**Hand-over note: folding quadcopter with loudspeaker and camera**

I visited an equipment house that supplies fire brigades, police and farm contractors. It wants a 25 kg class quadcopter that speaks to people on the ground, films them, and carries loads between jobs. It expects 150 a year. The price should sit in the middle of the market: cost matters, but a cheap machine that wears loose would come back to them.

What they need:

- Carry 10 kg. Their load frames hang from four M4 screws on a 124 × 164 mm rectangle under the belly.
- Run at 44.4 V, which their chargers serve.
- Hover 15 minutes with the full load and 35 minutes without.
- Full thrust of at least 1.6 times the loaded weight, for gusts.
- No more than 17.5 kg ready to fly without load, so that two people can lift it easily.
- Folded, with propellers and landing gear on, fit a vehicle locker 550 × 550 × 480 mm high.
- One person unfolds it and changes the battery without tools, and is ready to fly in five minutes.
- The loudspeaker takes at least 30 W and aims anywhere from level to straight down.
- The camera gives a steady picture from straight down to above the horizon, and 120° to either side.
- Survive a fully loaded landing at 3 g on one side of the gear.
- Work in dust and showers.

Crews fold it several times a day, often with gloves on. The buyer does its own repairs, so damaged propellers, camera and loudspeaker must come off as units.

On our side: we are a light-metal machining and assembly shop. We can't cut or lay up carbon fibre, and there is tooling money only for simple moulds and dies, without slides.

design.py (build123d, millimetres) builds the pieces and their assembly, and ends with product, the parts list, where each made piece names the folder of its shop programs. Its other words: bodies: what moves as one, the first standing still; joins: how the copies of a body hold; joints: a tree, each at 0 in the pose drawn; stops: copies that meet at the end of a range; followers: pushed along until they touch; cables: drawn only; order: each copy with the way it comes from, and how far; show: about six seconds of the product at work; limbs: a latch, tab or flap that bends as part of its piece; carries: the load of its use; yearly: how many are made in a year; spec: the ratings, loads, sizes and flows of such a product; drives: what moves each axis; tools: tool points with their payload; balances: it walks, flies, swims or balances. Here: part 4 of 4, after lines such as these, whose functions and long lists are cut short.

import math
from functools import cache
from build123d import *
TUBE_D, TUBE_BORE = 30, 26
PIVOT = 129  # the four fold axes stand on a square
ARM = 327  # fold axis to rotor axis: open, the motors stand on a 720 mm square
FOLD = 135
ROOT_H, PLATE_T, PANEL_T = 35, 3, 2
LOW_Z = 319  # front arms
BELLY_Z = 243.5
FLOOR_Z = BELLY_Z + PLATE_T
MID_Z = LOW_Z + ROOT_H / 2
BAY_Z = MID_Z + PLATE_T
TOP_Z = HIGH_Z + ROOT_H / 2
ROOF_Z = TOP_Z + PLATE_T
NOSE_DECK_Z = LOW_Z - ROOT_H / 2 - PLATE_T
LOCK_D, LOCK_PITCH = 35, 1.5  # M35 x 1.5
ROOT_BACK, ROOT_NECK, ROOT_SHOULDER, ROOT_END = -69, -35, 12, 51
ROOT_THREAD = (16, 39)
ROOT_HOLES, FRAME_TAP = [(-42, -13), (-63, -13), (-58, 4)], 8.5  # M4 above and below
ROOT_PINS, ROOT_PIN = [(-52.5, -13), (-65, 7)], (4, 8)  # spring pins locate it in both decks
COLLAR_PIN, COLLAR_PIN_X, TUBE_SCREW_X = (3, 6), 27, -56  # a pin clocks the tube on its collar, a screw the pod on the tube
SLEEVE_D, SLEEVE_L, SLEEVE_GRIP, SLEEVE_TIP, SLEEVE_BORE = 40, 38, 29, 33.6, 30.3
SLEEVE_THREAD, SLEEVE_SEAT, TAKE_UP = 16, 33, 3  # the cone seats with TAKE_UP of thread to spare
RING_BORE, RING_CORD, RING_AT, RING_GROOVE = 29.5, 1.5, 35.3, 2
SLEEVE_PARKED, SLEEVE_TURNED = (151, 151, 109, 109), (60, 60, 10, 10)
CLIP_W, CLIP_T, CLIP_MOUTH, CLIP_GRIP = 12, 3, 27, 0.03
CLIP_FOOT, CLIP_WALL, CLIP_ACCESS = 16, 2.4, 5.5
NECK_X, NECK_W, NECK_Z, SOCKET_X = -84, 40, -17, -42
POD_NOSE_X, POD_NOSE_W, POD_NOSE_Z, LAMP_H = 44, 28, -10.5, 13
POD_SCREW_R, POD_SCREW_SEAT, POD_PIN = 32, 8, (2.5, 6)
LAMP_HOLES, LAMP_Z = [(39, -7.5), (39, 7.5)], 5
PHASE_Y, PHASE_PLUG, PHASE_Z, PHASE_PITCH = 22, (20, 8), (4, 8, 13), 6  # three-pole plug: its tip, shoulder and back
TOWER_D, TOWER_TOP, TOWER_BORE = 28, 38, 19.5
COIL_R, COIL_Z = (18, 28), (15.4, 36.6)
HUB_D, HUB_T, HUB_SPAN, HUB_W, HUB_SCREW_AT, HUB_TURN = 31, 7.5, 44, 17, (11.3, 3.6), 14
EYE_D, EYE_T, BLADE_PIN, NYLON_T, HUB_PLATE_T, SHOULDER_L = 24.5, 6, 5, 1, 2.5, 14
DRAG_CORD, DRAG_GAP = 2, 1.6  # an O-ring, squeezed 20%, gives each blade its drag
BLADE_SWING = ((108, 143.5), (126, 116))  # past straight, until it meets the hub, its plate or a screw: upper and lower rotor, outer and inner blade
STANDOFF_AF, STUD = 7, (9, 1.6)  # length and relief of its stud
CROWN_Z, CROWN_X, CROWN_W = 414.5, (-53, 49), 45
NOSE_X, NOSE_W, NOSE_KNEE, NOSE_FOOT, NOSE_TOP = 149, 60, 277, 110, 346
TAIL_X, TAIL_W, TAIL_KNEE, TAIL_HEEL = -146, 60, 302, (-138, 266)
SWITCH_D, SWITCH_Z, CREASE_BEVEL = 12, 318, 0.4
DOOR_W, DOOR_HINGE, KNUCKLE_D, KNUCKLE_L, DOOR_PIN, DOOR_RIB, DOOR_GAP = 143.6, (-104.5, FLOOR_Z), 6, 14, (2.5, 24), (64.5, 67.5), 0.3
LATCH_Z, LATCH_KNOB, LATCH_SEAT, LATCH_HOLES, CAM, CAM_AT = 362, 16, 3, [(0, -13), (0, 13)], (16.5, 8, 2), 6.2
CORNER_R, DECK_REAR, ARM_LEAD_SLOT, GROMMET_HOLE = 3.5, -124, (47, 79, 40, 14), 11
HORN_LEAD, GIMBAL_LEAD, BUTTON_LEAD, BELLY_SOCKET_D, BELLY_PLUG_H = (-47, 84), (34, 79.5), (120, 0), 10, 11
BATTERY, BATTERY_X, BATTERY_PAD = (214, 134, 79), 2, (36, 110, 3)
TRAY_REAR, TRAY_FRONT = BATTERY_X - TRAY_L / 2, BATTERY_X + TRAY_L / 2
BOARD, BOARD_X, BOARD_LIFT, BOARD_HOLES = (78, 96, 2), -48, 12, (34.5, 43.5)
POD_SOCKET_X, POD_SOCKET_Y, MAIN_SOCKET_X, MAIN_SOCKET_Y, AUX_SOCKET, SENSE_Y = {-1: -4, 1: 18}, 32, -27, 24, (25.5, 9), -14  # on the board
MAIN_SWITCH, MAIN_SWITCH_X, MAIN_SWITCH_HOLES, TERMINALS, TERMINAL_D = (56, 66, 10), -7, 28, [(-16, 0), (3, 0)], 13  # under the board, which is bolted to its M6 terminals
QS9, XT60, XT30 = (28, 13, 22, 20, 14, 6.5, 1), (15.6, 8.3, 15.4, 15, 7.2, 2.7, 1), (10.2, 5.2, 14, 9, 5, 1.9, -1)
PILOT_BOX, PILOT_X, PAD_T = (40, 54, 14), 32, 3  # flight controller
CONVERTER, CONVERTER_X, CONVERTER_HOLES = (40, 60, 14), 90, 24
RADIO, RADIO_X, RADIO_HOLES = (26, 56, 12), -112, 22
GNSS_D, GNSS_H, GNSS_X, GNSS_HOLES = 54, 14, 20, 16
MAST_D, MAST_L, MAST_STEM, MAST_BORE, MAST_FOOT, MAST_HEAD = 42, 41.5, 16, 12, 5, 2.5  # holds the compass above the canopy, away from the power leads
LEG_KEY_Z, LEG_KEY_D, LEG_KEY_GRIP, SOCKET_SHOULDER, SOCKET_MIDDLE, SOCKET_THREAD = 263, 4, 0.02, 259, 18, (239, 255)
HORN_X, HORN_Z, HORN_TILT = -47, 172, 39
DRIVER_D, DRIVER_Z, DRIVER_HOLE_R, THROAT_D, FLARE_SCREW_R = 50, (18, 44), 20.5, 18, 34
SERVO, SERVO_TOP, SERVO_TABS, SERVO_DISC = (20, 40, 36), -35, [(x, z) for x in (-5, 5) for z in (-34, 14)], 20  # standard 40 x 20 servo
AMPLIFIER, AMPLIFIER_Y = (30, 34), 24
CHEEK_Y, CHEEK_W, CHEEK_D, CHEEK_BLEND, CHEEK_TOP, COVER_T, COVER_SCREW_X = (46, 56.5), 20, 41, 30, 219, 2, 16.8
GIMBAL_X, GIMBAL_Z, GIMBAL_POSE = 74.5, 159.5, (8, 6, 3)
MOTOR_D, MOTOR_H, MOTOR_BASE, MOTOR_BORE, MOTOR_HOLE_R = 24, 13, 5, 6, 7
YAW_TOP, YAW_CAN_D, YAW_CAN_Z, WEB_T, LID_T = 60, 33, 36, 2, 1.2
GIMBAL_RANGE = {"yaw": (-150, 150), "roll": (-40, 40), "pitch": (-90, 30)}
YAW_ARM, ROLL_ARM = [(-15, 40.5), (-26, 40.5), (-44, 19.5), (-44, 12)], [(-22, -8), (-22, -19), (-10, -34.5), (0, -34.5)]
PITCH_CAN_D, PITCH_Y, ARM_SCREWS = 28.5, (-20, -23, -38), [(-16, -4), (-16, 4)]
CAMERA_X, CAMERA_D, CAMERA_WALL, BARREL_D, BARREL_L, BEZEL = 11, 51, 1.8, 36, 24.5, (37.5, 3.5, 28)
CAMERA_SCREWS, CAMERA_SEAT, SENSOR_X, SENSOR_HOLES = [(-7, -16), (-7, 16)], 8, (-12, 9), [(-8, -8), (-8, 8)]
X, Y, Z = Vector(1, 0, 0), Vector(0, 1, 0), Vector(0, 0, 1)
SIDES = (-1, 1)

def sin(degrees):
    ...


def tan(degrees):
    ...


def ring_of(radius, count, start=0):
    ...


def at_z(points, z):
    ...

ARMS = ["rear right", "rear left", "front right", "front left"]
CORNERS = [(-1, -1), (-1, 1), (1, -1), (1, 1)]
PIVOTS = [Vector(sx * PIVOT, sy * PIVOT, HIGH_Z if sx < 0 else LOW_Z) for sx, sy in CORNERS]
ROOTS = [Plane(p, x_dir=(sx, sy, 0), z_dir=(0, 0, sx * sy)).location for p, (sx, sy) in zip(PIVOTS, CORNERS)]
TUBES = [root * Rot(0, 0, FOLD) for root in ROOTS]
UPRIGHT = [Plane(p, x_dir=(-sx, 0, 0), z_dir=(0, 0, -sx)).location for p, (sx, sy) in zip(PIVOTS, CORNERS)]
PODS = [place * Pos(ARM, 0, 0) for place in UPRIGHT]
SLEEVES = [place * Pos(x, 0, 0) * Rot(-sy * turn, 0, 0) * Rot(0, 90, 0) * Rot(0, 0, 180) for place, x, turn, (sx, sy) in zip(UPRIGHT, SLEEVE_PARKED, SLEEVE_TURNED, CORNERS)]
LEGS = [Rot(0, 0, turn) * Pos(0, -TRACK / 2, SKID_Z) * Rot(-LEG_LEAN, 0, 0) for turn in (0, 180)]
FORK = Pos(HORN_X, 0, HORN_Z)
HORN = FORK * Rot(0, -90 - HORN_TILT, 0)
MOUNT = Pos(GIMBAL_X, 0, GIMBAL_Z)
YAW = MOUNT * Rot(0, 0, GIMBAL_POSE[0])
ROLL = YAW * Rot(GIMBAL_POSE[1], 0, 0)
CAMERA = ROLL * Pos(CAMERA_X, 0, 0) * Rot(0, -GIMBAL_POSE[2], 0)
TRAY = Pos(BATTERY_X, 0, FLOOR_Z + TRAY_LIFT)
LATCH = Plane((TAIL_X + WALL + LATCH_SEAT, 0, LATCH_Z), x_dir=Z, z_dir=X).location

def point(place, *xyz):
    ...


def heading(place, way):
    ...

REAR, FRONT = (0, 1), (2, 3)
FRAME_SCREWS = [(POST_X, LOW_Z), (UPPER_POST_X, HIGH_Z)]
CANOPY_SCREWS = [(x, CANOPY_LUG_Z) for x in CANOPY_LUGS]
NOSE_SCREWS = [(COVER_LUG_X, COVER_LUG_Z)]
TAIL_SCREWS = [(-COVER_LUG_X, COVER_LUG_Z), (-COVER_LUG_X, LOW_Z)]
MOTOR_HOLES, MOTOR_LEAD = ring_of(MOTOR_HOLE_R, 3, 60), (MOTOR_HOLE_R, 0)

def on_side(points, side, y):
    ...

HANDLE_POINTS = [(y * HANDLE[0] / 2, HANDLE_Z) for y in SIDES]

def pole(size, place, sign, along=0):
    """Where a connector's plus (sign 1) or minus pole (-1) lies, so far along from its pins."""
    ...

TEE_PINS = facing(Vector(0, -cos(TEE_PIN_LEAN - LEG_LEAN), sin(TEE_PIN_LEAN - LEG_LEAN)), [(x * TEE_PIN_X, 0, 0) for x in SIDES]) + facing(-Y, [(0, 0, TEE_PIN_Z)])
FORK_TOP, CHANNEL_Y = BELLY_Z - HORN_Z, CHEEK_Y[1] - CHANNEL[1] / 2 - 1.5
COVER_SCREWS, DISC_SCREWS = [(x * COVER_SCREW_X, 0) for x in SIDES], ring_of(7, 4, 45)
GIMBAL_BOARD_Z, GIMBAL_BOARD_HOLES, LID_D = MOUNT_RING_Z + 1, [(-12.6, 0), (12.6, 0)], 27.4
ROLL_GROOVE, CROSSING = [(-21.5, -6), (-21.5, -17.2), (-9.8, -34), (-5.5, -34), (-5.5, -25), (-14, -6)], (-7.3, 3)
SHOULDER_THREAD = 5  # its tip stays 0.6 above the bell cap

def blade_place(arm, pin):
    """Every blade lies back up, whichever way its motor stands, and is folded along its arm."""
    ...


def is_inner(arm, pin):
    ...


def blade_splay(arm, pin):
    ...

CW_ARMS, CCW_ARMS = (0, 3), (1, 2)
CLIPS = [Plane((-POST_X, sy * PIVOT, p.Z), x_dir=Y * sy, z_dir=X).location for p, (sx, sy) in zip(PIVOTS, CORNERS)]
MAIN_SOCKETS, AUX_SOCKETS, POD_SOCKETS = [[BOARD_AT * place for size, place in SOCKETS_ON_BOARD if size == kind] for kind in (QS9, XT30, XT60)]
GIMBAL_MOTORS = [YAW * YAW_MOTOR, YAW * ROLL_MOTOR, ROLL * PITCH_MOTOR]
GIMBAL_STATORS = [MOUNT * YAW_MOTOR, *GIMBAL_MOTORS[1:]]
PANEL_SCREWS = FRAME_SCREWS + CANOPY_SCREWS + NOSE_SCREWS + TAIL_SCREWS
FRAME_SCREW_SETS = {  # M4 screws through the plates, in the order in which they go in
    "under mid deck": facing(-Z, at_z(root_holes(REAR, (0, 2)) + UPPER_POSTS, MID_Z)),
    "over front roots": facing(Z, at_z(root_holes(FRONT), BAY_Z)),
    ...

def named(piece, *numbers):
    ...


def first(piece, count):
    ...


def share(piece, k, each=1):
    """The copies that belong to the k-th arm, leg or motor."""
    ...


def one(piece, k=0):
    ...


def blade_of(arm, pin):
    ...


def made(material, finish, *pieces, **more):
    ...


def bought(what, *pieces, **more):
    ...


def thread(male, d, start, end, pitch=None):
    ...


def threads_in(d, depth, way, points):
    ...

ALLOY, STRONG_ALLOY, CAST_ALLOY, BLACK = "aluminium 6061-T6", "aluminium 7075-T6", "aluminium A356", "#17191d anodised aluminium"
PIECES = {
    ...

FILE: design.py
    **made(STRONG_ALLOY, BLACK, "Leg post", "Leg plug", "Arm collar"),
    **made(CAST_ALLOY, "#1c2026 paint", "Skid tee", "Yaw arm", "Roll arm"),
    **made(ALLOY, "aluminium", "Shaft spacer", "Bearing spacer"),
    **made(ALLOY, BLACK, "Rear standoff", threads=[thread(True, 4, (0, 0, MID_Z - FLOOR_Z + STUD[1]), (0, 0, MID_Z - FLOOR_Z + STUD[0]))]),
    **made(ALLOY, BLACK, "Front standoff", threads=[thread(True, 4, (0, 0, NOSE_DECK_Z - FLOOR_Z + STUD[1]), (0, 0, NOSE_DECK_Z - FLOOR_Z + STUD[0]))]),
    **made(STRONG_ALLOY, BLACK, "Hinge root", threads=[thread(True, LOCK_D, (ROOT_THREAD[0], 0, 0), (ROOT_THREAD[1], 0, 0), LOCK_PITCH)]
           + [t for side in SIDES for t in threads_in(4, FRAME_TAP, Z * side, at_z(ROOT_HOLES, side * ROOT_H / 2))]),
    **made(ALLOY, BLACK, "Leg socket", threads=[thread(True, LOCK_D, (0, 0, SOCKET_THREAD[0]), (0, 0, SOCKET_THREAD[1]), LOCK_PITCH)]),
    **made("aluminium 6063-T6", BLACK, "Lock sleeve", "Leg collar", threads=[thread(False, LOCK_D, (0, 0, 0), (0, 0, SLEEVE_THREAD + 2), LOCK_PITCH)]),
    **made("stainless steel 303", "stainless steel", "Pivot pin", "Rotor shaft"),
    **made("phosphor bronze", "bronze", "Pivot bush", "Blade bush"),
    **made("acetal (POM)", "black plastic", "Horn trunnion"),
    **made("ASA", "#3a3f49 plastic", "Canopy"),
    **made("ASA", "#1b1e24 plastic", "Nose cover"),
    **made("PA12", "#1b1e24 paint", "Tail cover", "Right tail cheek", "Left tail cheek"),
    **made("ASA", "#0b0c0f plastic", "Horn flare"),
    **made("PA6-GF30", "#33343a plastic", "Blade CW", "Blade CCW"),
    **made("rubber EPDM", "#22272d rubber", "Foot"),
    **made("foam", "grey foam", "Controller pad", "Battery pad"),
    **made("PA6-GF30", "black plastic", "Arm clip"),
    **made("PA12", "black plastic", "Horn reflector", "Right rail", "Left rail"),
    **made("PA12", "#1c2026 paint", "Lamp cap", "Horn fork", "Cheek cover", "Right horn shell", "Left horn shell", "Gimbal mount", "Motor lid", "Pitch cover"),
    **made(CAST_ALLOY, "#d5d9e0 paint", "Right camera shell", "Left camera shell"),
    **made("FR4", "green", "Power board"),
    **bought("ISO7380 M4x10", "Frame screw"), **bought("ISO4762 M4x50", "Web screw"), **bought("ISO7380 M4x8", "Shaft screw"), **bought("ISO7380 M4x6", "Tube screw"), **bought("ISO4762 M4x18", "Socket screw"),
    **bought("ISO7380 M3x6", "Mast screw", finish="stainless steel"),  # plain steel would pull the compass
    **bought("ISO7380 M3x6", "Board screw"), **bought("ISO7380 M3x8", "Brow screw", "Roof screw"), **bought("ISO7380 M3x10", "Snout screw"), **bought("ISO7380 M3x16", "Clamp screw"), **bought("ISO7380 M6x10", "Terminal screw"),
    **bought("ISO7380 M3x12", "Hub screw", "Fork screw"), **bought("ISO7380 M3x35", "Driver screw"), **bought("ISO4762 M3x10", "Pod screw"),
    **bought("ISO10642 M3x6", "Deck screw"), **bought("ISO10642 M3x8", "Rail screw", "Handle screw"), **bought("ISO10642 M2.5x6", "Panel screw"), **bought("ISO10642 M2x5", "Cheek screw", finish="blackened steel"),
    **bought("ISO7380 M2.5x6", "Servo disc screw"), **bought("ISO7380 M2.5x8", "Clip screw"),
    **bought("ISO7045 M2x5", "Gimbal stator screw", "Gimbal rotor screw", "Module screw"), **bought("ISO7045 M2x4", "Pitch cover screw"), **bought("ISO7045 M2x12", "Camera screw"),
    **bought("TAPPING 2.2x6.5", "Gimbal board screw", "Servo screw", "Amplifier screw", "Latch screw"), **bought("TAPPING 2.2x16", "Lamp screw"),
    **bought("TAPPING 2.9x9.5", "Flare screw"), **bought("TAPPING 2.9x13", "Shell screw"),
    **bought("INSERT M2x3", "Cheek insert"), **bought("INSERT M2.5x3", "Cover insert"), **bought("INSERT M3x4", "Nose insert", "Reflector insert"),
    **bought("CLINCH M3", "Press nut"), **bought("CLINCH M4", "Payload nut"), **bought("ISO4032 M2.5", "Clip nut"), **bought("ISO4035 M4", "Pivot nut"), **bought("ISO7089 M4", "Pivot washer"),
    **{name: {"bought": f"spring pin ISO 8752 {d} x {length}", "material": "stainless spring steel 301", "finish": "stainless steel"}
       for name, (d, length) in (("Root pin", ROOT_PIN), ("Collar pin", COLLAR_PIN), ("Pod pin", POD_PIN), ("Door pin", DOOR_PIN))},
    **bought("wave washer for a 22 mm bearing seat, free height 1.6, 25 N at 1.0", "Wave washer", material="spring steel", finish="blackened steel", grams=0.3, flexible=True),
    **bought("NYLON M5", "Blade washer", finish="black plastic"), **bought(f"ORING {BLADE_PIN}x{DRAG_CORD}", "Drag O-ring"), **bought("ISO2338 4x45", "Leg key"), **bought("ISO2338 3x35", "Tee pin"),
    **bought("BEARING 6900", "Bearing outer ring", "Bearing inner ring"), **bought(f"ORING {RING_BORE}x{RING_CORD}", "Sleeve O-ring"),
    **bought("LED 5", "Lamp"), **bought("snap-in latching push button 12 mm, 24 V 0.1 A", "Safety switch", material="PA6", finish="black plastic", grams=3),
    **bought("wide washer DIN 9021 M4", "Shaft washer", material="stainless steel 304", finish="stainless steel", grams=0.8),
    **bought("shoulder screw 5 x 14, M4", "Blade screw", material="alloy steel 42CrMo4", finish="blackened steel", grams=3.9, threads=[thread(True, 4, (0, 0, -SHOULDER_L), (0, 0, -SHOULDER_L - SHOULDER_THREAD))]),
    **bought("hexagon pillar M3 x 12, female both ends", "Board pillar", material="brass C360", finish="brass", grams=1.5, threads=threads_in(3, BOARD_LIFT, -Z, [(0, 0, 0)])),
    **bought("rubber grommet 11 x 9", "Grommet", material="rubber", finish="black rubber", grams=0.3),
    **bought("oval rubber grommet 40 x 14", "Slot grommet", material="rubber", finish="black rubber", grams=0.6),
    **bought("bow handle, 88 mm centres, M3", "Tray handle", material="aluminium 6063-T6", finish=BLACK, grams=16, threads=threads_in(3, 8, -Z, [(0, y, 0) for y, _ in HANDLE_POINTS])),
    **bought("quarter-turn cam latch with wing and detent", "Latch body", "Latch cam", material="zinc", finish="black paint", grams=12),
    **bought("hollow gimbal damping ball 11 x 8, silicone 30 Shore A", "Gimbal damper", material="silicone", finish="black rubber", grams=0.5),
    **bought("hook-and-loop battery strap 20 mm", "Battery strap", material="fabric", finish="black fabric", grams=12),
    **bought("semi-solid lithium-ion battery 12S 44.4 V 33 Ah, 5C and 10C peak, with protection board and thermistor", "Battery", finish="#2d4f86 plastic", grams=5000),
    **bought("solid-state main switch 60 V 300 A with precharge, Hall current sensor and 5 V button input", "Main switch", finish="aluminium", grams=110,
             threads=threads_in(6, 10, Z, [(x - MAIN_SWITCH_X, y, BOARD_LIFT) for x, y in TERMINALS]) + threads_in(3, 6, -Z, [(0, y * MAIN_SWITCH_HOLES, 0) for y in SIDES])),
    **bought("QS9 connector pair 160 A", "Battery socket", "Battery plug", finish="black plastic", grams=20),
    **bought("keyed 8-pole push-pull connector pair, snap-in, 3 A", "Belly socket", "Belly plug", material="PA6", finish="black plastic", grams=3),
    **bought("XT60 connector pair 60 A", "Pod socket", "Pod plug", finish="yellow plastic", grams=4),
    **bought("XT30 connector pair 15 A", "Converter socket", "Converter plug", finish="yellow plastic", grams=1.5),
    **bought("flight controller 5 V 3 W with two inertial units and barometer", "Flight controller", finish="grey plastic", grams=60),
    **bought("DC-DC converter 60 V in; 5 V 5 A, 12 V 3 A, 24 V 3 A out, fused", "Converter", finish="aluminium", grams=70, threads=threads_in(3, 6, -Z, [(0, y * CONVERTER_HOLES, 0) for y in SIDES])),
    **bought("radio and video link 2.4 GHz 12 V 5 W with two Ethernet ports", "Radio", finish="dark grey plastic", grams=45, threads=threads_in(3, 6, -Z, [(0, y * RADIO_HOLES, 0) for y in SIDES])),
    **bought("GNSS receiver with compass 5 V 0.5 W", "GNSS receiver", finish="black plastic", grams=45, threads=threads_in(3, 6, -Z, [(0, y * GNSS_HOLES, 0) for y in SIDES])),
    **bought("potted field-oriented speed controller 12-14S 80 A", "Speed controller", finish="#1f5a3a plastic", grams=45),
    **bought("frameless outrunner motor 6218, 150 rpm/V, 44.4 V 2400 W", "Stator", finish="steel", grams=125),
    **bought("frameless outrunner motor 6218, 150 rpm/V, 44.4 V 2400 W", "Windings", finish="copper", grams=95),
    **bought("frameless outrunner motor 6218, 150 rpm/V, 44.4 V 2400 W", "Phase plug", finish="yellow plastic", grams=4),  # three 3.5 mm bullet contacts, 60 A
    **bought("frameless outrunner motor 6218, 150 rpm/V, 44.4 V 2400 W", "Magnet ring", finish="#20242b paint", grams=90),
    **bought("horn compression driver 8 ohm 35 W", "Horn driver", finish="steel", grams=200),
    **bought("Ethernet audio player and class D amplifier 24 V 35 W, with tilt output", "Amplifier", finish="#1f5a3a plastic", grams=18),
    **bought("geared servo 40 x 20, 7.4 V 2 N m, 250:1, with 25-tooth disc", "Servo case", finish="black plastic", grams=56),
    **bought("geared servo 40 x 20, 7.4 V 2 N m, 250:1, with 25-tooth disc", "Servo output", finish="aluminium", grams=8, threads=threads_in(2.5, 6, -Y, on_side(DISC_SCREWS, -1, CHEEK_Y[0]))),
    **bought("hollow-shaft gimbal motor 2206 with encoder, 12 V 4 W", "Gimbal stator", finish="black paint", grams=17, threads=threads_in(2, 3.5, -Z, at_z(MOTOR_HOLES, 0))),
    **bought("hollow-shaft gimbal motor 2206 with encoder, 12 V 4 W", "Gimbal rotor", finish="black paint", grams=12, threads=threads_in(2, 3.5, Z, at_z(MOTOR_HOLES, MOTOR_H))),
    **bought("three-axis gimbal controller 12 V with Ethernet", "Gimbal controller", finish="#1f5a3a plastic", grams=7),
    **bought("camera module 4K with lens, gyro and video encoder, 5 V 2 W", "Camera module", finish="black plastic", grams=32, threads=threads_in(2, 4, X, [(SENSOR_X[1], y, z) for y, z in SENSOR_HOLES])),
    **bought("optical window 28 x 2", "Lens window", material="glass", finish="clear", grams=3),
}

BODIES, JOINS, JOINTS, STOPS, DRIVES, LIMBS, FOLLOWERS = {"frame": []}, [], [], [], [], [], []
OPEN = {f"{arm} fold": FOLD for arm in ARMS}
OFFERED, LOCKED, SPREAD, SPIN = {}, {}, {}, {}
ENGAGED = SLEEVE_SEAT - TAKE_UP - (ROOT_END - ROOT_THREAD[1])
for k, arm in enumerate(ARMS):
    up, (sx, sy) = heading(PODS[k], Z), CORNERS[k]
    BODIES[f"{arm} arm"] = [c for piece, each in (("Arm collar", 1), ("Pivot bush", 2), ("Arm tube", 1), ("Heat sink", 1), ("Clamp cap", 1), ("Clamp screw", 4), ("Motor base", 1), ("Pod screw", 4), ("Speed controller", 1),
                                                  ("Lamp cap", 1), ("Lamp", 1), ("Lamp screw", 2), ("Phase plug", 1), ("Stator", 1), ("Windings", 1), ("Bearing outer ring", 2),
                                                  ("Wave washer", 1), ("Collar pin", 1), ("Tube screw", 1), ("Pod pin", 2)) for c in share(piece, k, each)]
    BODIES[f"{arm} sleeve"] = [one("Lock sleeve", k), one("Sleeve O-ring", k)]
    BODIES[f"{arm} rotor"] = [c for piece, each in (("Bearing inner ring", 2), ("Magnet ring", 1), ("Bell cap", 1), ("Rotor shaft", 1), ("Shaft spacer", 1), ("Bearing spacer", 1), ("Shaft washer", 1), ("Shaft screw", 1), ("Propeller hub", 1),
                                                    ("Hub screw", 4), ("Blade washer", 4), ("Drag O-ring", 2), ("Hub plate", 1), ("Blade screw", 2)) for c in share(piece, k, each)]
    JOINS += [[one("Arm collar", k), one("Arm tube", k), "glue"], *[[bush, one("Arm collar", k), "press"] for bush in share("Pivot bush", k, 2)],
              [one("Clamp cap", k), one("Arm tube", k), "clamp"], [one("Heat sink", k), one("Arm tube", k), "clamp"], [one("Speed controller", k), one("Heat sink", k), "glue"],
              [one("Lamp", k), one("Lamp cap", k), "glue"], [one("Stator", k), one("Motor base", k), "glue"], [one("Magnet ring", k), one("Bell cap", k), "press"], [one("Rotor shaft", k), one("Bell cap", k), "press"],
              [one("Bearing outer ring", 2 * k), one("Motor base", k), "glue"], [one("Phase plug", k), one("Motor base", k), "glue"], [one("Pod socket", k), "Power board-1", "solder"],
              *[[pin, one(host, k), "press"] for piece, each, host in (("Root pin", 4, "Hinge root"), ("Collar pin", 1, "Arm collar"), ("Pod pin", 2, "Motor base")) for pin in share(piece, k, each)]]
    JOINS += [[copy, one(host, k), "glue"] for piece, each, host in (("Shaft screw", 1, "Rotor shaft"), ("Hub screw", 4, "Bell cap"), ("Blade screw", 2, "Propeller hub"), ("Pod screw", 4, "Motor base"),
                                                                    ("Clamp screw", 4, "Heat sink"), ("Tube screw", 1, "Arm tube"), ("Pivot nut", 1, "Pivot pin")) for copy in share(piece, k, each)]
    for side in SIDES:  # the tube presses the clip's two jaws aside
        jaw, foot = f"{arm} clip jaw {1 + (side > 0)}", CLIP_FOOT / 2 + 0.8
        LIMBS.append({"name": jaw, "of": one("Arm clip", k), "box": [[-TUBE_D, min(side * foot, side * TUBE_D), -CLIP_W], [TUBE_D, max(side * foot, side * TUBE_D), CLIP_W]],
                      "at": point(CLIPS[k], -math.sqrt((TUBE_D / 2 + CLIP_T / 2) ** 2 - foot**2), side * foot, 0), "axis": heading(CLIPS[k], Z * side), "range": [0, 5]})
        FOLLOWERS.append({"joint": jaw, "between": [jaw, one("Arm tube", k)], "toward": -1})
    closed = ROOT_END - SLEEVE_SEAT + TAKE_UP - SLEEVE_PARKED[k]
    parked = ARM + NECK_X - SLEEVE_L - SLEEVE_PARKED[k]
    OFFERED[f"{arm} lock.slide"] = closed + ENGAGED
    LOCKED |= {f"{arm} lock.slide": closed, f"{arm} lock.turn": -360 * ENGAGED / LOCK_PITCH}
    JOINTS += [
        {"name": f"{arm} fold", "type": "hinge", "on": "frame", "moves": f"{arm} arm", "at": PIVOTS[k], "axis": -heading(ROOTS[k], Z), "range": [0, FOLD], "holds_by": [one("Arm clip", k), one("Arm tube", k)]},
        # the sleeve slides freely along the tube, and is a screw on the root for its last 18 mm; one joint for both
        {"name": f"{arm} lock", "type": "turn-slide", "on": f"{arm} arm", "moves": f"{arm} sleeve", "at": SLEEVES[k].position, "axis": heading(UPRIGHT[k], X), "range": {"slide": [closed, parked]},
         "after": OPEN, "holds_by": [one("Sleeve O-ring", k), one("Arm tube", k)]},
        {"name": f"{arm} rotor", "type": "hinge", "on": f"{arm} arm", "moves": f"{arm} rotor", "at": point(PODS[k], 0, 0, TOWER_TOP), "axis": Z, "after": OPEN}]
    STOPS += [{"joint": f"{arm} fold", "at": FOLD, "between": [one("Arm tube", k), one("Hinge root", k)]}, {"joint": f"{arm} lock.slide", "at": closed, "between": [one("Lock sleeve", k), one("Hinge root", k)]},
              {"joint": f"{arm} lock.slide", "at": parked, "between": [one("Lock sleeve", k), one("Heat sink", k)]}]
    DRIVES.append({"joint": f"{arm} rotor", "by": [one("Stator", k), one("Magnet ring", k)], "rated": 2, "peak": 3.5, "speed": 33000, "brake": False})
    SPIN[f"{arm} rotor"] = -1440 if k in CW_ARMS else 1440
    for pin in (0, 1):
        name, inner = f"{arm} {'inner' if is_inner(k, pin) else 'outer'} blade", is_inner(k, pin)
        SPREAD[name] = 90 + (blade_splay(k, pin) - HUB_TURN) * (1 if inner else -1)
        BODIES[name] = [blade_of(k, pin), one("Blade bush", 2 * k + pin)]
        JOINS.append([*BODIES[name], "glue"])
        JOINTS.append({"name": name, "type": "hinge", "on": f"{arm} rotor", "moves": name, "at": blade_place(k, pin).position, "axis": Z * sx * sy * (-1 if inner else 1), "range": [0, SPREAD[name] + BLADE_SWING[k in FRONT][inner]],
                       "after": OPEN, "holds_by": [one("Blade washer", 4 * k + 2 + pin), one("Blade bush", 2 * k + pin)]})

BODIES["horn"] = ["Servo case-1", *first("Servo screw", 4), "Right horn shell-1", "Left horn shell-1", *first("Shell screw", 2), "Amplifier-1", *first("Amplifier screw", 2), "Horn flare-1",
                  *first("Flare screw", 4), "Horn driver-1", "Horn reflector-1", *first("Reflector insert", 3), *first("Driver screw", 3)]
BODIES["gimbal yoke"] = ["Gimbal rotor-1", *share("Gimbal rotor screw", 0, 3), "Yaw arm-1", *first("Motor lid", 2), "Gimbal stator-2", *share("Gimbal stator screw", 1, 3)]
BODIES["gimbal cradle"] = ["Gimbal rotor-2", *share("Gimbal rotor screw", 1, 3), "Roll arm-1", "Pitch cover-1", *first("Pitch cover screw", 2), "Gimbal stator-3", *share("Gimbal stator screw", 2, 3)]
BODIES["camera"] = ["Gimbal rotor-3", *share("Gimbal rotor screw", 2, 3), "Right camera shell-1", "Left camera shell-1", *first("Camera screw", 2), "Camera module-1", *first("Module screw", 2), "Lens bezel-1", "Lens window-1"]
BODIES["door"], BODIES["latch"] = ["Tail cover-1", "Latch body-1", *first("Latch screw", 2)], ["Latch cam-1"]
BODIES["battery"] = ["Battery tray-1", "Tray handle-1", *first("Handle screw", 2), *first("Battery pad", 2), "Battery-1", *first("Battery strap", 2)]
YAW_RANGE, ROLL_RANGE, PITCH_RANGE = [[end - posed for end in ends] for ends, posed in zip(GIMBAL_RANGE.values(), GIMBAL_POSE)]
JOINTS += [
    {"name": "latch", "type": "hinge", "on": "door", "moves": "latch", "at": point(LATCH, 0, 0, CAM_AT / 2), "axis": X, "range": [0, 90], "holds_by": ["Latch body-1", "Latch cam-1"]},
    {"name": "door", "type": "hinge", "on": "frame", "moves": "door", "at": [DOOR_HINGE[0], 0, DOOR_HINGE[1]], "axis": -Y, "range": [0, 90], "after": {"latch": 90}, "holds_by": ["Latch cam-1", "Top deck-1"]},
    {"name": "battery", "type": "slide", "on": "frame", "moves": "battery", "at": TRAY.position, "axis": -X, "range": [0, TRAY_FRONT - TAIL_X], "after": {"latch": 90, "door": 90}, "comes_out": True},
    # near 65 degrees the mouth sweeps within 2 mm of the floor: for landing and on the ground the controller tilts it no further down than it stands here, 17 mm clear
    {"name": "horn tilt", "type": "hinge", "on": "frame", "moves": "horn", "at": FORK.position, "axis": -Y, "range": [-HORN_TILT, 90 - HORN_TILT]},
    {"name": "gimbal yaw", "type": "hinge", "on": "frame", "moves": "gimbal yoke", "at": point(MOUNT, 0, 0, YAW_TOP - MOTOR_BASE), "axis": Z, "range": YAW_RANGE},
    {"name": "gimbal roll", "type": "hinge", "on": "gimbal yoke", "moves": "gimbal cradle", "at": point(GIMBAL_MOTORS[1], 0, 0, MOTOR_BASE), "axis": heading(YAW, X), "range": ROLL_RANGE},
    {"name": "gimbal pitch", "type": "hinge", "on": "gimbal cradle", "moves": "camera", "at": point(GIMBAL_MOTORS[2], 0, 0, MOTOR_BASE), "axis": heading(ROLL, -Y), "range": PITCH_RANGE}]
STOPS += [*[{"joint": "latch", "at": end, "between": ["Latch cam-1", "Latch body-1"]} for end in (0, 90)], {"joint": "door", "at": 0, "between": ["Tail cover-1", "Mid deck-1"]},
          {"joint": "door", "at": 90, "between": ["Tail cover-1", "Belly plate-1"]}, {"joint": "battery", "at": 0, "between": ["Battery tray-1", "Nose deck-1"]}]
DRIVES += [{"joint": "horn tilt", "by": ["Servo output-1", "Servo case-1"], "rated": 1, "peak": 2, "speed": 60, "brake": False},
           *[{"joint": f"gimbal {axis}", "by": [one("Gimbal stator", k), one("Gimbal rotor", k)], "rated": 0.03, "peak": 0.06, "speed": 90, "brake": False} for k, axis in enumerate(("yaw", "roll", "pitch"))]]

CANOPY_INSERTS, NOSE_INSERTS, *CHEEK_INSERTS = [named("Cover insert", *numbers) for numbers in ((1, 2, 6, 7), (3, 8), (4, 5), (9, 10))]
CHEEKS, RAILS = ["Right tail cheek-1", "Left tail cheek-1"], ["Right rail-1", "Left rail-1"]
BROW_NUTS, RAIL_NUTS, FORK_NUTS = first("Press nut", 2), named("Press nut", *range(3, 9)), named("Press nut", *range(9, 13))
for inserts, host in ((CANOPY_INSERTS, "Canopy-1"), (NOSE_INSERTS + first("Nose insert", 2), "Nose cover-1"), *zip(CHEEK_INSERTS, CHEEKS), (BROW_NUTS, "Top deck-1"),
                      (RAIL_NUTS + FORK_NUTS + first("Payload nut", 4), "Belly plate-1"), (first("Cheek insert", 4), "Horn fork-1"), (first("Reflector insert", 3), "Horn reflector-1")):
    JOINS += [[insert, host, "press"] for insert in inserts]
for k in (0, 1):
    JOINS += [[one("Leg key", k), one("Leg socket", k), "press"], [one("Leg plug", k), one("Leg tube", k), "glue"], [one("Leg tube", k), one("Skid tee", k), "glue"], [one("Skid tube", k), one("Skid tee", k), "glue"],
              *[[pin, one("Skid tee", k), "glue"] for pin in share("Tee pin", k, 3)], *[[foot, one("Skid tube", k), "press"] for foot in share("Foot", k, 2)],
              [one("Door pin", k), RAILS[k], "press"], [one("Belly socket", k), "Belly plate-1", "snap"], [one("Battery pad", k), "Battery tray-1", "glue"],
              [one("Motor lid", k), "Yaw arm-1", "glue"], [one("Battery strap", k), "Battery-1", "tie"], [one("Battery strap", k), "Battery tray-1", "tie"]]  # hook and loop as "tie"
JOINS += [*[[socket, "Power board-1", "solder"] for socket in [*first("Battery socket", 2), "Converter socket-1"]],
          ["Controller pad-1", "Mid deck-1", "glue"], ["Flight controller-1", "Controller pad-1", "glue"], ["Lens bezel-1", "Right camera shell-1", "glue"], ["Lens window-1", "Lens bezel-1", "glue"],
          ["Safety switch-1", "Nose cover-1", "snap"]]
# the frame's screws have removable thread locker too: what each goes into, in their order
THREADED = {"Frame screw": [*named("Hinge root", 1, 1, 2, 2), *first("Deck post", 2), *named("Hinge root", 3, 3, 3, 4, 4, 4, 3, 3, 4, 4), *2 * first("Leg post", 4), *first("Rear standoff", 2), *first("Front standoff", 2),
                            *named("Hinge root", 1, 1, 1, 2, 2, 2), *first("Deck post", 2), *named("Upper web", 1, 1, 2, 2)],
            "Web screw": named("Upper web", 1, 1, 2, 2), "Socket screw": named("Leg socket", 1, 1, 1, 1, 2, 2, 2, 2), "Rear standoff": named("Hinge root", 1, 2), "Front standoff": named("Hinge root", 3, 4)}
JOINS += [[one(screw, k), host, "glue"] for screw, hosts in THREADED.items() for k, host in enumerate(hosts)]


# ---------------------------------------------------------------- cables
def cable(d, finish, *stretches):
    """A lead along the corners of each stretch (body, frame, corners), with bends of three diameters; a bend ends on the body of the corner that follows."""
    corners = [(body, point(frame, *corner)) for body, frame, points in stretches for corner in points]
    legs = [b[1] - a[1] for a, b in zip(corners, corners[1:])]
    turns = [0, *[tan(a.get_angle(b) / 2) for a, b in zip(legs, legs[1:])], 0]
    through = [(*corners[0], legs[0])]
    for k in range(1, len(legs)):
        at, before, after = corners[k][1], legs[k - 1], legs[k]
        radius = min(3.03 * d, 0.999 * before.length / (turns[k - 1] + turns[k] + 1e-9), 0.999 * after.length / (turns[k] + turns[k + 1] + 1e-9))
        for body, spot, way in ((corners[k][0], at - before.normalized() * radius * turns[k], before), (corners[k + 1][0], at + after.normalized() * radius * turns[k], after)):
            if (spot - through[-1][1]).length > 0.5:
                through.append((body, spot, way))
    through.append((*corners[-1], legs[-1]))
    return {"d": d, "finish": finish, "through": [[body, [round(v, 2) for v in at], [round(v, 3) for v in way.normalized()]] for body, at, way in through]}


def cores(d, finishes, *stretches):
    """Single cores that lie against each other along one way."""
    bodies, corners = zip(*[(body, point(frame, *corner)) for body, frame, points in stretches for corner in points])
    legs = [(b - a).normalized() for a, b in zip(corners, corners[1:])]
    section = Plane((0, 0, 0), x_dir=X if abs(legs[0].Z) > 0.99 else Z.cross(legs[0]), z_dir=legs[0])
    leads = []
    for finish, place in zip(finishes, ring_of(d / 2 / sin(180 / len(finishes)), len(finishes))):
        shifts = [section.from_local_coords(place)]
        for before, after in zip(legs, [*legs[1:], legs[-1]]):
            mitre = before + after
            shifts.append(shifts[-1] - before * shifts[-1].dot(mitre) / before.dot(mitre))
        leads.append(cable(d, finish, *[(body, HERE, [tuple(corner + shift)]) for body, corner, shift in zip(bodies, corners, shifts)]))
    return leads


HERE, RED, DARK, WHITE = Location(), "red silicone", "black silicone", "white plastic"
MAIN_D, POWER_D, PHASE_D, SIGNAL_D, PAYLOAD_D, NETWORK_D, LEAD_STEP = 6.5, 3.5, 4.1, 2.4, 4, 3, 3.3
PLUG_Z, PORT_Z, POLE_FINISH = BAY_Z + BOARD_LIFT + BOARD[2] + XT60[1] / 2, BAY_Z + PAD_T + PILOT_BOX[2] / 2, {1: RED, 0: WHITE, -1: DARK}
PAIR, GIMBAL_CORES, GIMBAL_CORE_D = (RED, DARK), (DARK, DARK, DARK, WHITE), 0.5  # a gimbal motor has three phases and its encoder's lead
PIN_LANE, TUBE_WAVE = 8.5, 5  # the leads pass the pivot within the collar's bore at every angle; a wave in the tube takes up the 15 mm that they gain when the arm opens


def plug_end(size, place, sign):
    return pole(size, place, sign, size[2] + size[3])


def arm_lead(k, level):
    """Plus (level 1), signal (0) or minus (-1): through the root, round the pivot pin and along the tube to the speed controller."""
    (sx, sy), rise = CORNERS[k], level * LEAD_STEP
    z, own, corner = PIVOTS[k].Z + rise, rise * sx * sy, PIVOT + (ROOT_BACK - 7) / math.sqrt(2)
    start_x, start_y, _ = plug_end(XT60, POD_SOCKETS[k], level)
    plug = (start_x, abs(start_y), PLUG_Z)
    if k in REAR and level:
        inside = [plug, (start_x, corner - 2, z), (2 - corner, corner - 2, z)]
    elif k in REAR:
        inside = [(PILOT_X - 12, PILOT_BOX[1] / 2 - 1, PORT_Z), (PILOT_X - 12, 48, PORT_Z), (-5, 52, 365), (-58, 58, 365), (-corner, corner, z)]
    else:
        up, lane = ARM_LEAD_SLOT[0] + 9 + rise, corner + 1.5 + 3.6 * level * sy
        inside = [plug, (start_x, lane, PLUG_Z + rise), (20, lane, PLUG_Z + rise)] if level else [(PILOT_X, PILOT_BOX[1] / 2 - 1, PORT_Z), (PILOT_X, corner, PLUG_Z)]
        inside += [(up, corner, PLUG_Z + rise), (up, corner, z), (corner, corner, z)]
    return cable(POWER_D if level else SIGNAL_D, POLE_FINISH[level],
                 ("frame", HERE, [(x, sy * y, z) for x, y, z in inside]), ("frame", ROOTS[k], [(-44, 0, own), (-18, -PIN_LANE, own), (PIN_LANE * tan(FOLD / 2), -PIN_LANE, own)]),
                 (f"{ARMS[k]} arm", TUBES[k], [(20, -PIN_LANE, own), (60, 0, own), (100, TUBE_WAVE, own), (140, -TUBE_WAVE, own)]),
                 (f"{ARMS[k]} arm", PODS[k], [(-140, 0, -sx * rise), (-110, 2.6 * level, 2 - sx * rise * 0.8), (-70, 4 * level, 4.7), (-25, 4 * level, 4.7)]))


def pod_leads(k):
    """Three phases from their plug up into the windings, and the lamp's pair."""
    body = f"{ARMS[k]} arm"
    return [*[cable(PHASE_D, DARK, (body, PODS[k], [(x * PHASE_PITCH, PHASE_Y, PHASE_Z[2]), (x * PHASE_PITCH, PHASE_Y, COIL_Z[0])])) for x in (-1, 0, 1)],
            *cores(1.2, PAIR, (body, PODS[k], [(23, 0, LAMP_Z), (POD_NOSE_X - 13.6, 0, LAMP_Z)]))]


def battery_lead(socket, sign):
    """8 AWG, from the pack's rear face, outside the straps, up and round into its plug."""
    x, y, z = plug_end(QS9, socket, sign)
    back, low, outer = x - 3.1 * MAIN_D, z - 6.2 * MAIN_D, y + math.copysign(MAIN_SOCKET_Y + 2, y)
    return cable(MAIN_D, POLE_FINISH[sign], ("battery", HERE, [(BATTERY_X - BATTERY[0] / 2, outer, low), (back, outer, low), (back, y, z), (x, y, z)]))


def converter_lead(sign):
    x, y, z = plug_end(XT30, AUX_SOCKETS[0], sign)
    return in_frame(1.8, POLE_FINISH[sign], (x, y, z), (x + 4, y, z), (x + 9, y, 362), (56, y + 8, 362), (62, y + 8, OUT_Z), (CONVERTER_REAR, y + 8, OUT_Z))


def down_yaw_arm(y, end=0):
    """From the gimbal controller through the yaw motor's hollow shaft to the back of the roll motor."""
    return ("frame", MOUNT, [(0, y, GIMBAL_BOARD_Z), (0, y, YAW_TOP)]), ("gimbal yoke", YAW, [(x, y, z) for x, z in ((0, YAW_ARM[0][1]), *YAW_ARM[1:-1], (YAW_ARM[-1][0], end))])


def along_roll_arm(z, end):
    """Through the roll motor's hollow shaft to the back of the pitch motor."""
    x, y = ROLL_GROOVE[1][0] + 1.2, ROLL_GROOVE[2][1] + 1.4
    return "gimbal cradle", ROLL, [(x, 0, z), (x, ROLL_GROOVE[1][1] + 0.4, z), (CROSSING[0] - 1.6, y, z), (CROSSING[0], PITCH_Y[2] + 1, z), (end, PITCH_Y[2] + 1, z)]


def in_frame(d, finish, *corners):
    return cable(d, finish, ("frame", HERE, corners))


def pair_in_frame(d, *corners):
    return cores(d, PAIR, ("frame", HERE, corners))


OUT_Z, PILOT_FRONT, PILOT_REAR = BAY_Z + 5, PILOT_X + PILOT_BOX[0] / 2 - 1, PILOT_X - PILOT_BOX[0] / 2 + 1
CONVERTER_REAR, SWITCH_FRONT, RADIO_FRONT, RADIO_Z = CONVERTER_X - CONVERTER[0] / 2, BOARD_X + MAIN_SWITCH_X + MAIN_SWITCH[0] / 2, RADIO_X + RADIO[0] / 2, ROOF_Z + 5
UNDER_Z, SOCKET_Z, HIGH_LANE = BELLY_Z - BELLY_PLUG_H + 4, BELLY_Z + 12, TOP_Z - 4.5
(HORN_LEAD_X, HORN_LEAD_Y), (GIMBAL_LEAD_X, GIMBAL_LEAD_Y) = HORN_LEAD, GIMBAL_LEAD
CABLES = [
    *[battery_lead(socket, sign) for socket in MAIN_SOCKETS for sign in SIDES], *[converter_lead(sign) for sign in SIDES],
    *[arm_lead(k, level) for k in range(4) for level in (1, 0, -1)], *[lead for k in range(4) for lead in pod_leads(k)],
    in_frame(2, WHITE, (BOARD_X + BOARD[0] / 2 - 1, SENSE_Y, BAY_Z + BOARD_LIFT + BOARD[2] + 1), (PILOT_REAR, SENSE_Y, PORT_Z)),  # battery voltage
    in_frame(2, WHITE, (SWITCH_FRONT, 14, OUT_Z), (-4, 14, OUT_Z), (4, 14, PORT_Z), (PILOT_REAR, 14, PORT_Z)),  # battery current, and the cut-off by radio
    *pair_in_frame(1.2, (NOSE_X - 19.1, 0, SWITCH_Z), (*BUTTON_LEAD, SWITCH_Z), (*BUTTON_LEAD, 350), (BUTTON_LEAD[0], -38, OUT_Z), (6, -38, OUT_Z), (-6, -20, OUT_Z), (SWITCH_FRONT, -20, OUT_Z)),  # safety switch
    *pair_in_frame(1.6, (CONVERTER_REAR, -14, PORT_Z - 2), (PILOT_FRONT, -14, PORT_Z)),  # 5 V
    in_frame(2.4, DARK, (GNSS_X, 0, CROWN_Z + MAST_L), (GNSS_X, 0, ROOF_Z + 5), (61, 0, ROOF_Z + 5), (61, 0, PORT_Z), (PILOT_FRONT, 0, PORT_Z)),
    in_frame(2.4, DARK, (RADIO_FRONT, 0, RADIO_Z), (-82, 0, RADIO_Z), (-60, 0, 368), (-8, 0, 366), (2, 0, PORT_Z), (PILOT_REAR, 0, PORT_Z)),  # flight commands and telemetry

    *pair_in_frame(1.2, (RADIO_FRONT, -18, RADIO_Z), (-82, -18, RADIO_Z), (-60, -18, 368), (56, -22, 366), (62, -22, OUT_Z), (CONVERTER_REAR, -22, OUT_Z)),  # 12 V
    # each belly socket has a pair from the converter and an Ethernet lead from the radio
    *pair_in_frame(1.6, (80, CONVERTER[1] / 2, OUT_Z), (80, 58, OUT_Z), (-14, 58, OUT_Z), (-26, HORN_LEAD_Y + 2, 349), (HORN_LEAD_X, HORN_LEAD_Y + 2, 349), (HORN_LEAD_X, HORN_LEAD_Y + 2, SOCKET_Z)),
    in_frame(NETWORK_D, WHITE, (RADIO_FRONT, 22, RADIO_Z), (-82, 22, RADIO_Z), (-66, 30, HIGH_LANE), (HORN_LEAD_X, 56, HIGH_LANE), (HORN_LEAD_X, HORN_LEAD_Y - 1.5, HIGH_LANE), (HORN_LEAD_X, HORN_LEAD_Y - 1.5, SOCKET_Z)),
    *pair_in_frame(1.6, (92, CONVERTER[1] / 2, OUT_Z), (92, 62, OUT_Z), (60, 64, 348), (GIMBAL_LEAD_X, 62, 348), (GIMBAL_LEAD_X, GIMBAL_LEAD_Y - 2, 348), (GIMBAL_LEAD_X, GIMBAL_LEAD_Y - 2, SOCKET_Z)),
    in_frame(NETWORK_D, WHITE, (RADIO_FRONT, 11, RADIO_Z), (-82, 11, RADIO_Z), (-60, 11, HIGH_LANE), (GIMBAL_LEAD_X, 40, HIGH_LANE), (GIMBAL_LEAD_X, GIMBAL_LEAD_Y + 3.5, HIGH_LANE),
             (GIMBAL_LEAD_X, GIMBAL_LEAD_Y + 3.5, LOW_Z), (GIMBAL_LEAD_X, GIMBAL_LEAD_Y + 2, SOCKET_Z)),
    cable(PAYLOAD_D, DARK, ("frame", HERE, [(HORN_LEAD_X, HORN_LEAD_Y - 12, UNDER_Z), (HORN_X, CHANNEL_Y, UNDER_Z), (HORN_X, CHANNEL_Y, HORN_Z)]),
          ("horn", HORN, [(0, 33, 0), (0, 28, 9), (0, 16, 9), (0, AMPLIFIER_Y - 5, 3)])),
    *[cable(1.6, finish, ("horn", HORN, [(x, AMPLIFIER_Y - 1.6, -4), (x, 12, -4), (x, 8, 10), (x, 8, DRIVER_Z[0])])) for x, finish in ((-9, RED), (-11, DARK))],  # driver
    *[cable(1.3, finish, ("horn", HORN, [(-10, AMPLIFIER_Y - 1.6, z), (-10, 12, z), (-6, 7, z), (-6, SERVO_TOP + SERVO[2], z)])) for z, finish in ((-21.4, DARK), (-20, RED), (-18.6, WHITE))],  # servo
    in_frame(PAYLOAD_D, DARK, (GIMBAL_LEAD_X, GIMBAL_LEAD_Y - 12, UNDER_Z), (GIMBAL_LEAD_X, 52, UNDER_Z), (GIMBAL_X, 52, UNDER_Z - 2.5), (GIMBAL_X, 11, UNDER_Z - 2.5)),  # slack, so that it doesn't bridge the dampers
    # the gimbal's leads have a thin PTFE wrap against chafing in its arms; not drawn
    *cores(GIMBAL_CORE_D, GIMBAL_CORES, ("frame", MOUNT, [(*MOTOR_LEAD, GIMBAL_BOARD_Z), (*MOTOR_LEAD, YAW_TOP)])),
    *cores(GIMBAL_CORE_D, GIMBAL_CORES, *down_yaw_arm(1.8, MOTOR_HOLE_R), ("gimbal yoke", GIMBAL_STATORS[1], [(*MOTOR_LEAD, 0)])),
    *cores(GIMBAL_CORE_D, GIMBAL_CORES, *down_yaw_arm(0.6), along_roll_arm(0.55, CAMERA_X - MOTOR_HOLE_R), ("gimbal cradle", GIMBAL_STATORS[2], [(*MOTOR_LEAD, 0)])),
    cable(1.1, WHITE, *down_yaw_arm(-0.55), along_roll_arm(-0.55, CAMERA_X), ("camera", CAMERA, [(0, -11, 0)])),  # the camera's supply and video
]


# ---------------------------------------------------------------- order of assembly
def put(copies, way=None, travel=20, **more):
    copies = [copies] if isinstance(copies, str) else copies
    return {"put": copies, **({"from": [round(v, 4) for v in way], "travel": travel} if way is not None else {}), **more}


def group(name, *steps):
    return {"group": name, "steps": list(steps)}


def frame_screws(which):
    before = sum(len(places) for places in list(FRAME_SCREW_SETS.values())[:list(FRAME_SCREW_SETS).index(which)])
    return put(named("Frame screw", *range(before + 1, before + 1 + len(FRAME_SCREW_SETS[which]))), Z if which.startswith("over") else -Z, 12)


def from_both_sides(copies, travel=10):
    half = len(copies) // 2
    return [put(copies[:half], -Y, travel), put(copies[half:], Y, travel)]


def panel_screws(points):
    return from_both_sides([one("Panel screw", side * len(PANEL_SCREWS) + PANEL_SCREWS.index(p)) for side in (0, 1) for p in points])


def pod_steps(k):
    """The bell is balanced before it goes in. The speed controller comes with its leads and their plugs on."""
    up, out = heading(PODS[k], Z), heading(PODS[k], X)
    return [
        group(f"bell {k + 1}", put(one("Bell cap", k)), put(one("Rotor shaft", k), up, 40), put(one("Magnet ring", k), -up, 30), put(one("Shaft spacer", k), -up, 35)),
        group(f"lamp {k + 1}", put(one("Lamp cap", k)), put(one("Lamp", k), -out, 12)),
        group(f"sink {k + 1}", put(one("Heat sink", k)), put(f"@lamp {k + 1}", up), put(share("Lamp screw", k, 2), -up)),
        group(f"pod {k + 1}", put(one("Motor base", k)), put(share("Pod pin", k, 2) + [one("Wave washer", k)], -up), put([one("Bearing outer ring", 2 * k + 1), one("Bearing inner ring", 2 * k + 1)], -up),
              put(one("Bearing spacer", k), up, 25), put([one("Bearing outer ring", 2 * k), one("Bearing inner ring", 2 * k)], up),
              put([one("Stator", k), one("Windings", k), one("Phase plug", k)], up, 40), put(f"@bell {k + 1}", up, 35), put(one("Shaft washer", k), -up), put(one("Shaft screw", k), -up),
              put(one("Speed controller", k), -up), put(f"@sink {k + 1}", -up), put(share("Pod screw", k, 4), -up, 25))]


def arm_steps(k):
    """The pod goes on its arm first; its leads are drawn through the tube and the root, and laid to one side before the pivot pin is screwed into its nut."""
    up, out, side = heading(UPRIGHT[k], Z), heading(UPRIGHT[k], X), Y * CORNERS[k][1]
    return [
        *pod_steps(k), group(f"sleeve {k + 1}", put(one("Lock sleeve", k)), put(one("Sleeve O-ring", k), out, 6)),
        group(f"arm {k + 1}", put(one("Arm collar", k)), put(one("Pivot bush", 2 * k), heading(TUBES[k], Z), 6), put(one("Pivot bush", 2 * k + 1), heading(TUBES[k], -Z), 6), put(one("Arm tube", k), out, 45),
              put(one("Collar pin", k), -up, 8), put(f"@sleeve {k + 1}", out, 200), put(f"@pod {k + 1}", out, 50), put(one("Tube screw", k), -up, 10), put(one("Clamp cap", k), up), put(share("Clamp screw", k, 4), up)),
        put(f"@arm {k + 1}", side, 70), *[put(one(piece, k), side, 40) for piece in ("Pivot washer", "Pivot nut")], put(one("Pivot pin", k), up, 45)]


def propeller_steps(k):
    """Blades are paired by their moment, to 0.1%; the propeller is balanced on a mandrel, and goes on whole."""
    up, washers = heading(PODS[k], Z), share("Blade washer", k, 4)
    return [*[group(f"blade {2 * k + pin + 1}", put(blade_of(k, pin)), put(one("Blade bush", 2 * k + pin), up, 10)) for pin in (0, 1)],
            group(f"propeller {k + 1}", put(one("Propeller hub", k)), put(washers[:2], up), *[put(f"@blade {2 * k + pin + 1}", up) for pin in ((1, 0) if k in CW_ARMS else (0, 1))], put(washers[2:], up),
                  put(share("Drag O-ring", k, 2), up), put(one("Hub plate", k), up), put(share("Blade screw", k, 2), up)),
            put(f"@propeller {k + 1}", path=[list(up * 2.5), list(Y * CORNERS[k][1] * 140)]), put(share("Hub screw", k, 4), up)]


def root_steps(k):
    return group(f"root {k + 1}", put(one("Hinge root", k)), *[put(share("Root pin", 2 * k + n, 2), heading(ROOTS[k], Z * side), 10) for n, side in enumerate(SIDES)])


def socket_steps(k):
    return [group(f"leg bracket {k + 1}", put(one("Leg socket", k)), put(one("Leg key", k), X, 50), *[step for n, way in ((2 * k, -X), (2 * k + 1, X)) for step in (put(one("Leg post", n), way), put(share("Socket screw", n, 2), way))]),
            put(f"@leg bracket {k + 1}", -Z, 30)]


def leg_steps(k):
    up, along = heading(LEGS[k], Z), heading(LEGS[k], X)
    return [group(f"collar {k + 1}", put(one("Leg collar", k)), put(one("Sleeve O-ring", 4 + k), -up, 6)),
            group(f"leg {k + 1}", put(one("Skid tee", k)), put(one("Skid tube", k), along, 180), put(one("Leg tube", k), up, 45), *[put(one("Tee pin", 3 * k + n), heading(LEGS[k] * pin, Z), 40) for n, pin in enumerate(TEE_PINS)],
                  put(one("Foot", 2 * k), -along, 50), put(one("Foot", 2 * k + 1), along, 50), put(f"@collar {k + 1}", up, 45), put(one("Leg plug", k), up, 70)), put(f"@leg {k + 1}", -up, 50)]


MOUTH, ROLL_AXIS, PITCH_AXIS, LENS = heading(HORN, Z), heading(YAW, X), heading(ROLL, Y), heading(CAMERA, X)
HORN_STEPS = [
    group("reflector", put("Horn reflector-1"), put(first("Reflector insert", 3), -MOUTH, 6)),
    group("flare", put("Horn flare-1"), put("Horn driver-1", -MOUTH, 30), put("@reflector", MOUTH, 110), put(first("Driver screw", 3), -MOUTH, 40)),
    group("left shell", put("Left horn shell-1"), put("Amplifier-1", -Y, 30), put(first("Amplifier screw", 2), -Y, 30)),
    group("loudspeaker", put("Right horn shell-1"), put(["Servo case-1", "Servo output-1"], Y, 50), put(first("Servo screw", 4), Y, 35), put("@left shell", Y), put(first("Shell screw", 2), Y, 45), put("@flare", MOUTH), put(first("Flare screw", 4), MOUTH, 135)),
    group("horn", put("Horn fork-1"), *from_both_sides(first("Cheek insert", 4)), put("@loudspeaker", -Z, 90), put("Horn trunnion-1", Y), put(first("Servo disc screw", 4), -Y),
          *from_both_sides(first("Cheek cover", 2)), *from_both_sides(first("Cheek screw", 4)))]
GIMBAL_STEPS = [
    group("gimbal", put("Gimbal mount-1"), put(["Gimbal stator-1", "Gimbal rotor-1"], -Z), put(share("Gimbal stator screw", 0, 3), Z, 30), put("Gimbal controller-1", Z), put(first("Gimbal board screw", 2), Z),
          put("Yaw arm-1", -Z), put(share("Gimbal rotor screw", 0, 3), -Z), put("Motor lid-1", -Z, 5),
          put(["Gimbal stator-2", "Gimbal rotor-2"], ROLL_AXIS), put(share("Gimbal stator screw", 1, 3), -ROLL_AXIS), put("Motor lid-2", -ROLL_AXIS, 5),
          put("Roll arm-1", ROLL_AXIS), put(share("Gimbal rotor screw", 1, 3), ROLL_AXIS),
          put(["Gimbal stator-3", "Gimbal rotor-3"], PITCH_AXIS), put(share("Gimbal stator screw", 2, 3), -PITCH_AXIS), put("Pitch cover-1", -PITCH_AXIS), put(first("Pitch cover screw", 2), -PITCH_AXIS),
          put("Right camera shell-1", PITCH_AXIS, 30), put(share("Gimbal rotor screw", 2, 3), PITCH_AXIS, 30), put("Camera module-1", PITCH_AXIS, 30), put(first("Module screw", 2), LENS),
          put("Left camera shell-1", PITCH_AXIS, 30), put(first("Camera screw", 2), PITCH_AXIS, 30), put("Lens bezel-1", LENS), put("Lens window-1", LENS))]
DOOR_DOWN = {copy: [-300, 0, -140] for copy in BODIES["door"] + BODIES["latch"]}
ORDER = [
    *[root_steps(k) for k in range(4)], put("Mid deck-1"), put("@root 1", Z), put("@root 2", Z), put(first("Deck post", 2), Z), frame_screws("under mid deck"), put("@root 3", -Z), put("@root 4", -Z), frame_screws("over front roots"),
    put(first("Slot grommet", 2) + first("Grommet", 2), Z, 6), put(first("Upper web", 2), Z), put(first("Lower web", 2), -Z), put("Nose deck-1", -Z), frame_screws("under nose deck"), put(first("Web screw", 4), -Z, 52),
    put(first("Rear standoff", 2) + first("Front standoff", 2), -Z), *socket_steps(0), *socket_steps(1), frame_screws("over leg posts"),
    put(first("Board pillar", 4) + ["Main switch-1", "Converter-1", "Controller pad-1"], Z), put(first("Deck screw", 8), -Z), put("Flight controller-1", Z),
    group("board", put("Power board-1"), put([*first("Battery socket", 2), "Converter socket-1", *first("Pod socket", 4)], Z), put("Converter plug-1", X, 9)),
    put("@board", Z), put(first("Board screw", 4) + first("Terminal screw", 2), Z),
    group("door", put("Tail cover-1"), put(["Latch body-1", "Latch cam-1"], X, 25), put(first("Latch screw", 2), X)),
    group("belly", put("Belly plate-1"), put(FORK_NUTS + first("Payload nut", 4), Z, 6), put(RAIL_NUTS, -Z, 6), put(first("Belly socket", 2), -Z), put(first("Gimbal damper", 4), -Z, 8), put(RAILS, Z), put(first("Rail screw", 6), Z)),
    put("@belly", -Z, 60), frame_screws("under belly"), put("@door", -X, 60), *from_both_sides(first("Door pin", 2), 26),
    *[step for k, name in enumerate(("Right panel-1", "Left panel-1")) for step in (
        group(f"side {k + 1}", put(name), put(one("Arm clip", k), Y * SIDES[k]), put(one("Clip screw", k), Y * SIDES[k], 50), put(one("Clip nut", k), -Y * SIDES[k])), put(f"@side {k + 1}", Y * SIDES[k], 60))],
    *panel_screws(FRAME_SCREWS), *from_both_sides(named("Arm clip", 3, 4)), *from_both_sides(named("Clip screw", 3, 4), 50),
    group("nose", put("Nose cover-1"), *from_both_sides(NOSE_INSERTS), put(first("Nose insert", 2), Z, 6), put("Safety switch-1", X)), put("@nose", X, 60), *panel_screws(NOSE_SCREWS),
    *[step for k, name in enumerate(CHEEKS) for step in (group(f"cheek {k + 1}", put(name), put(CHEEK_INSERTS[k], Y * SIDES[k], 10)), put(f"@cheek {k + 1}", -X, 60))], *panel_screws(TAIL_SCREWS),
    *[step for k in range(4) for step in arm_steps(k)], put(named("Pod plug", 1, 3), -Y, 9), put(named("Pod plug", 2, 4), Y, 9),
    group("roof", put("Top deck-1"), put(BROW_NUTS, -Z), put("Radio-1", Z), put(first("Roof screw", 2), -Z)), put("@roof", Z), frame_screws("over top deck"),
    group("mast", put("Compass mast-1"), put("GNSS receiver-1", Z), put(first("Mast screw", 2), -Z, 50)),
    group("canopy", put("Canopy-1"), *from_both_sides(CANOPY_INSERTS), put("@mast", Z), put(named("Mast screw", 3, 4), -Z)), put("@canopy", Z, 60), *panel_screws(CANOPY_SCREWS), put(first("Brow screw", 2) + first("Snout screw", 2), Z, 30),
    *leg_steps(0), *leg_steps(1), *HORN_STEPS, put("@horn", -Z), put(first("Fork screw", 4), -Z), *GIMBAL_STEPS, put("@gimbal", -Z), put(first("Belly plug", 2), -Z, 8),
    *[step for k in range(4) for step in propeller_steps(k)],
    group("battery", put("Battery tray-1"), put("Tray handle-1", -X), put(first("Handle screw", 2), X), put(first("Battery pad", 2), Z, 60), put("Battery-1", Z, 70), put(first("Battery strap", 2), in_place="tied")),
    put("@battery", -X, 270, aside=DOOR_DOWN), put(first("Battery plug", 2), -X, 50, aside=DOOR_DOWN)]

product = {
    "name": "Folding quadcopter with loudspeaker and gimbal camera",
    "yearly": 150,
    "pieces": PIECES, "bodies": BODIES, "joins": JOINS, "joints": JOINTS, "stops": STOPS, "drives": DRIVES,
    "limbs": LIMBS, "followers": FOLLOWERS,
    # a tank or other load hangs by its frame on the four payload nuts, in place of the horn or astride it; the tool point is their middle
    "tools": [{"on": "Belly plate-1", "at": [0, 0, BELLY_Z], "payload_kg": 10}],
    "carries": [{"on": first("Payload nut", 4), "newtons": 100}],
    "balances": True,
    # Supply rails, and what hangs on them:
    #   44.4 V, 80 A in a loaded hover and 225 A for seconds: battery, two 160 A plugs side by side behind the latched door, power board, main switch (300 A), four XT60 sockets,
    #       thin-wall 12 AWG pairs (55 A peak each) to the four speed controllers, a three-pole plug to each motor and a pair to each lamp;
    #       a fused XT30 socket feeds the converter. The pack's own protection board is the main rail's short-circuit cut-out.
    #       The safety switch on the nose holds the main switch on: let out, or with its lead broken, it cuts the drives and all else. The pilot can cut them by radio too.
    #   5 V, 5 A from the converter: flight controller, and through it the GNSS receiver. It reads the board's voltage and the main switch's current, and sends each speed controller its pulses.
    #   12 V, 3 A: radio; by the front belly socket the gimbal controller, which drives the three gimbal motors, reads their encoders and feeds the camera.
    #   24 V, 3 A: by the rear belly socket the amplifier, which drives the horn's driver and, at 7.4 V, its servo.
    #   Ethernet, from the radio to each belly socket: the camera's video and the gimbal's commands; speech for the horn and its tilt.
    "cables": CABLES,
    "order": ORDER,
    "show": [*[{"move": {f"{ARMS[k]} fold": FOLD for k in pair}, "seconds": 0.8} for pair in (REAR, FRONT)], {"move": OFFERED, "seconds": 0.5}, {"move": LOCKED | SPREAD, "seconds": 1.1},
             {"move": SPIN | {"horn tilt": -HORN_TILT, "gimbal yaw": -70, "gimbal roll": -25, "gimbal pitch": -70}, "seconds": 1.5, "steady": True},
             {"move": {name: 2 * turn for name, turn in SPIN.items()} | {"horn tilt": 0, "gimbal yaw": 70, "gimbal roll": 20, "gimbal pitch": 10}, "seconds": 1.5, "steady": True}],
    "spec": {"grams": 15600, "volts": 44.4},
}
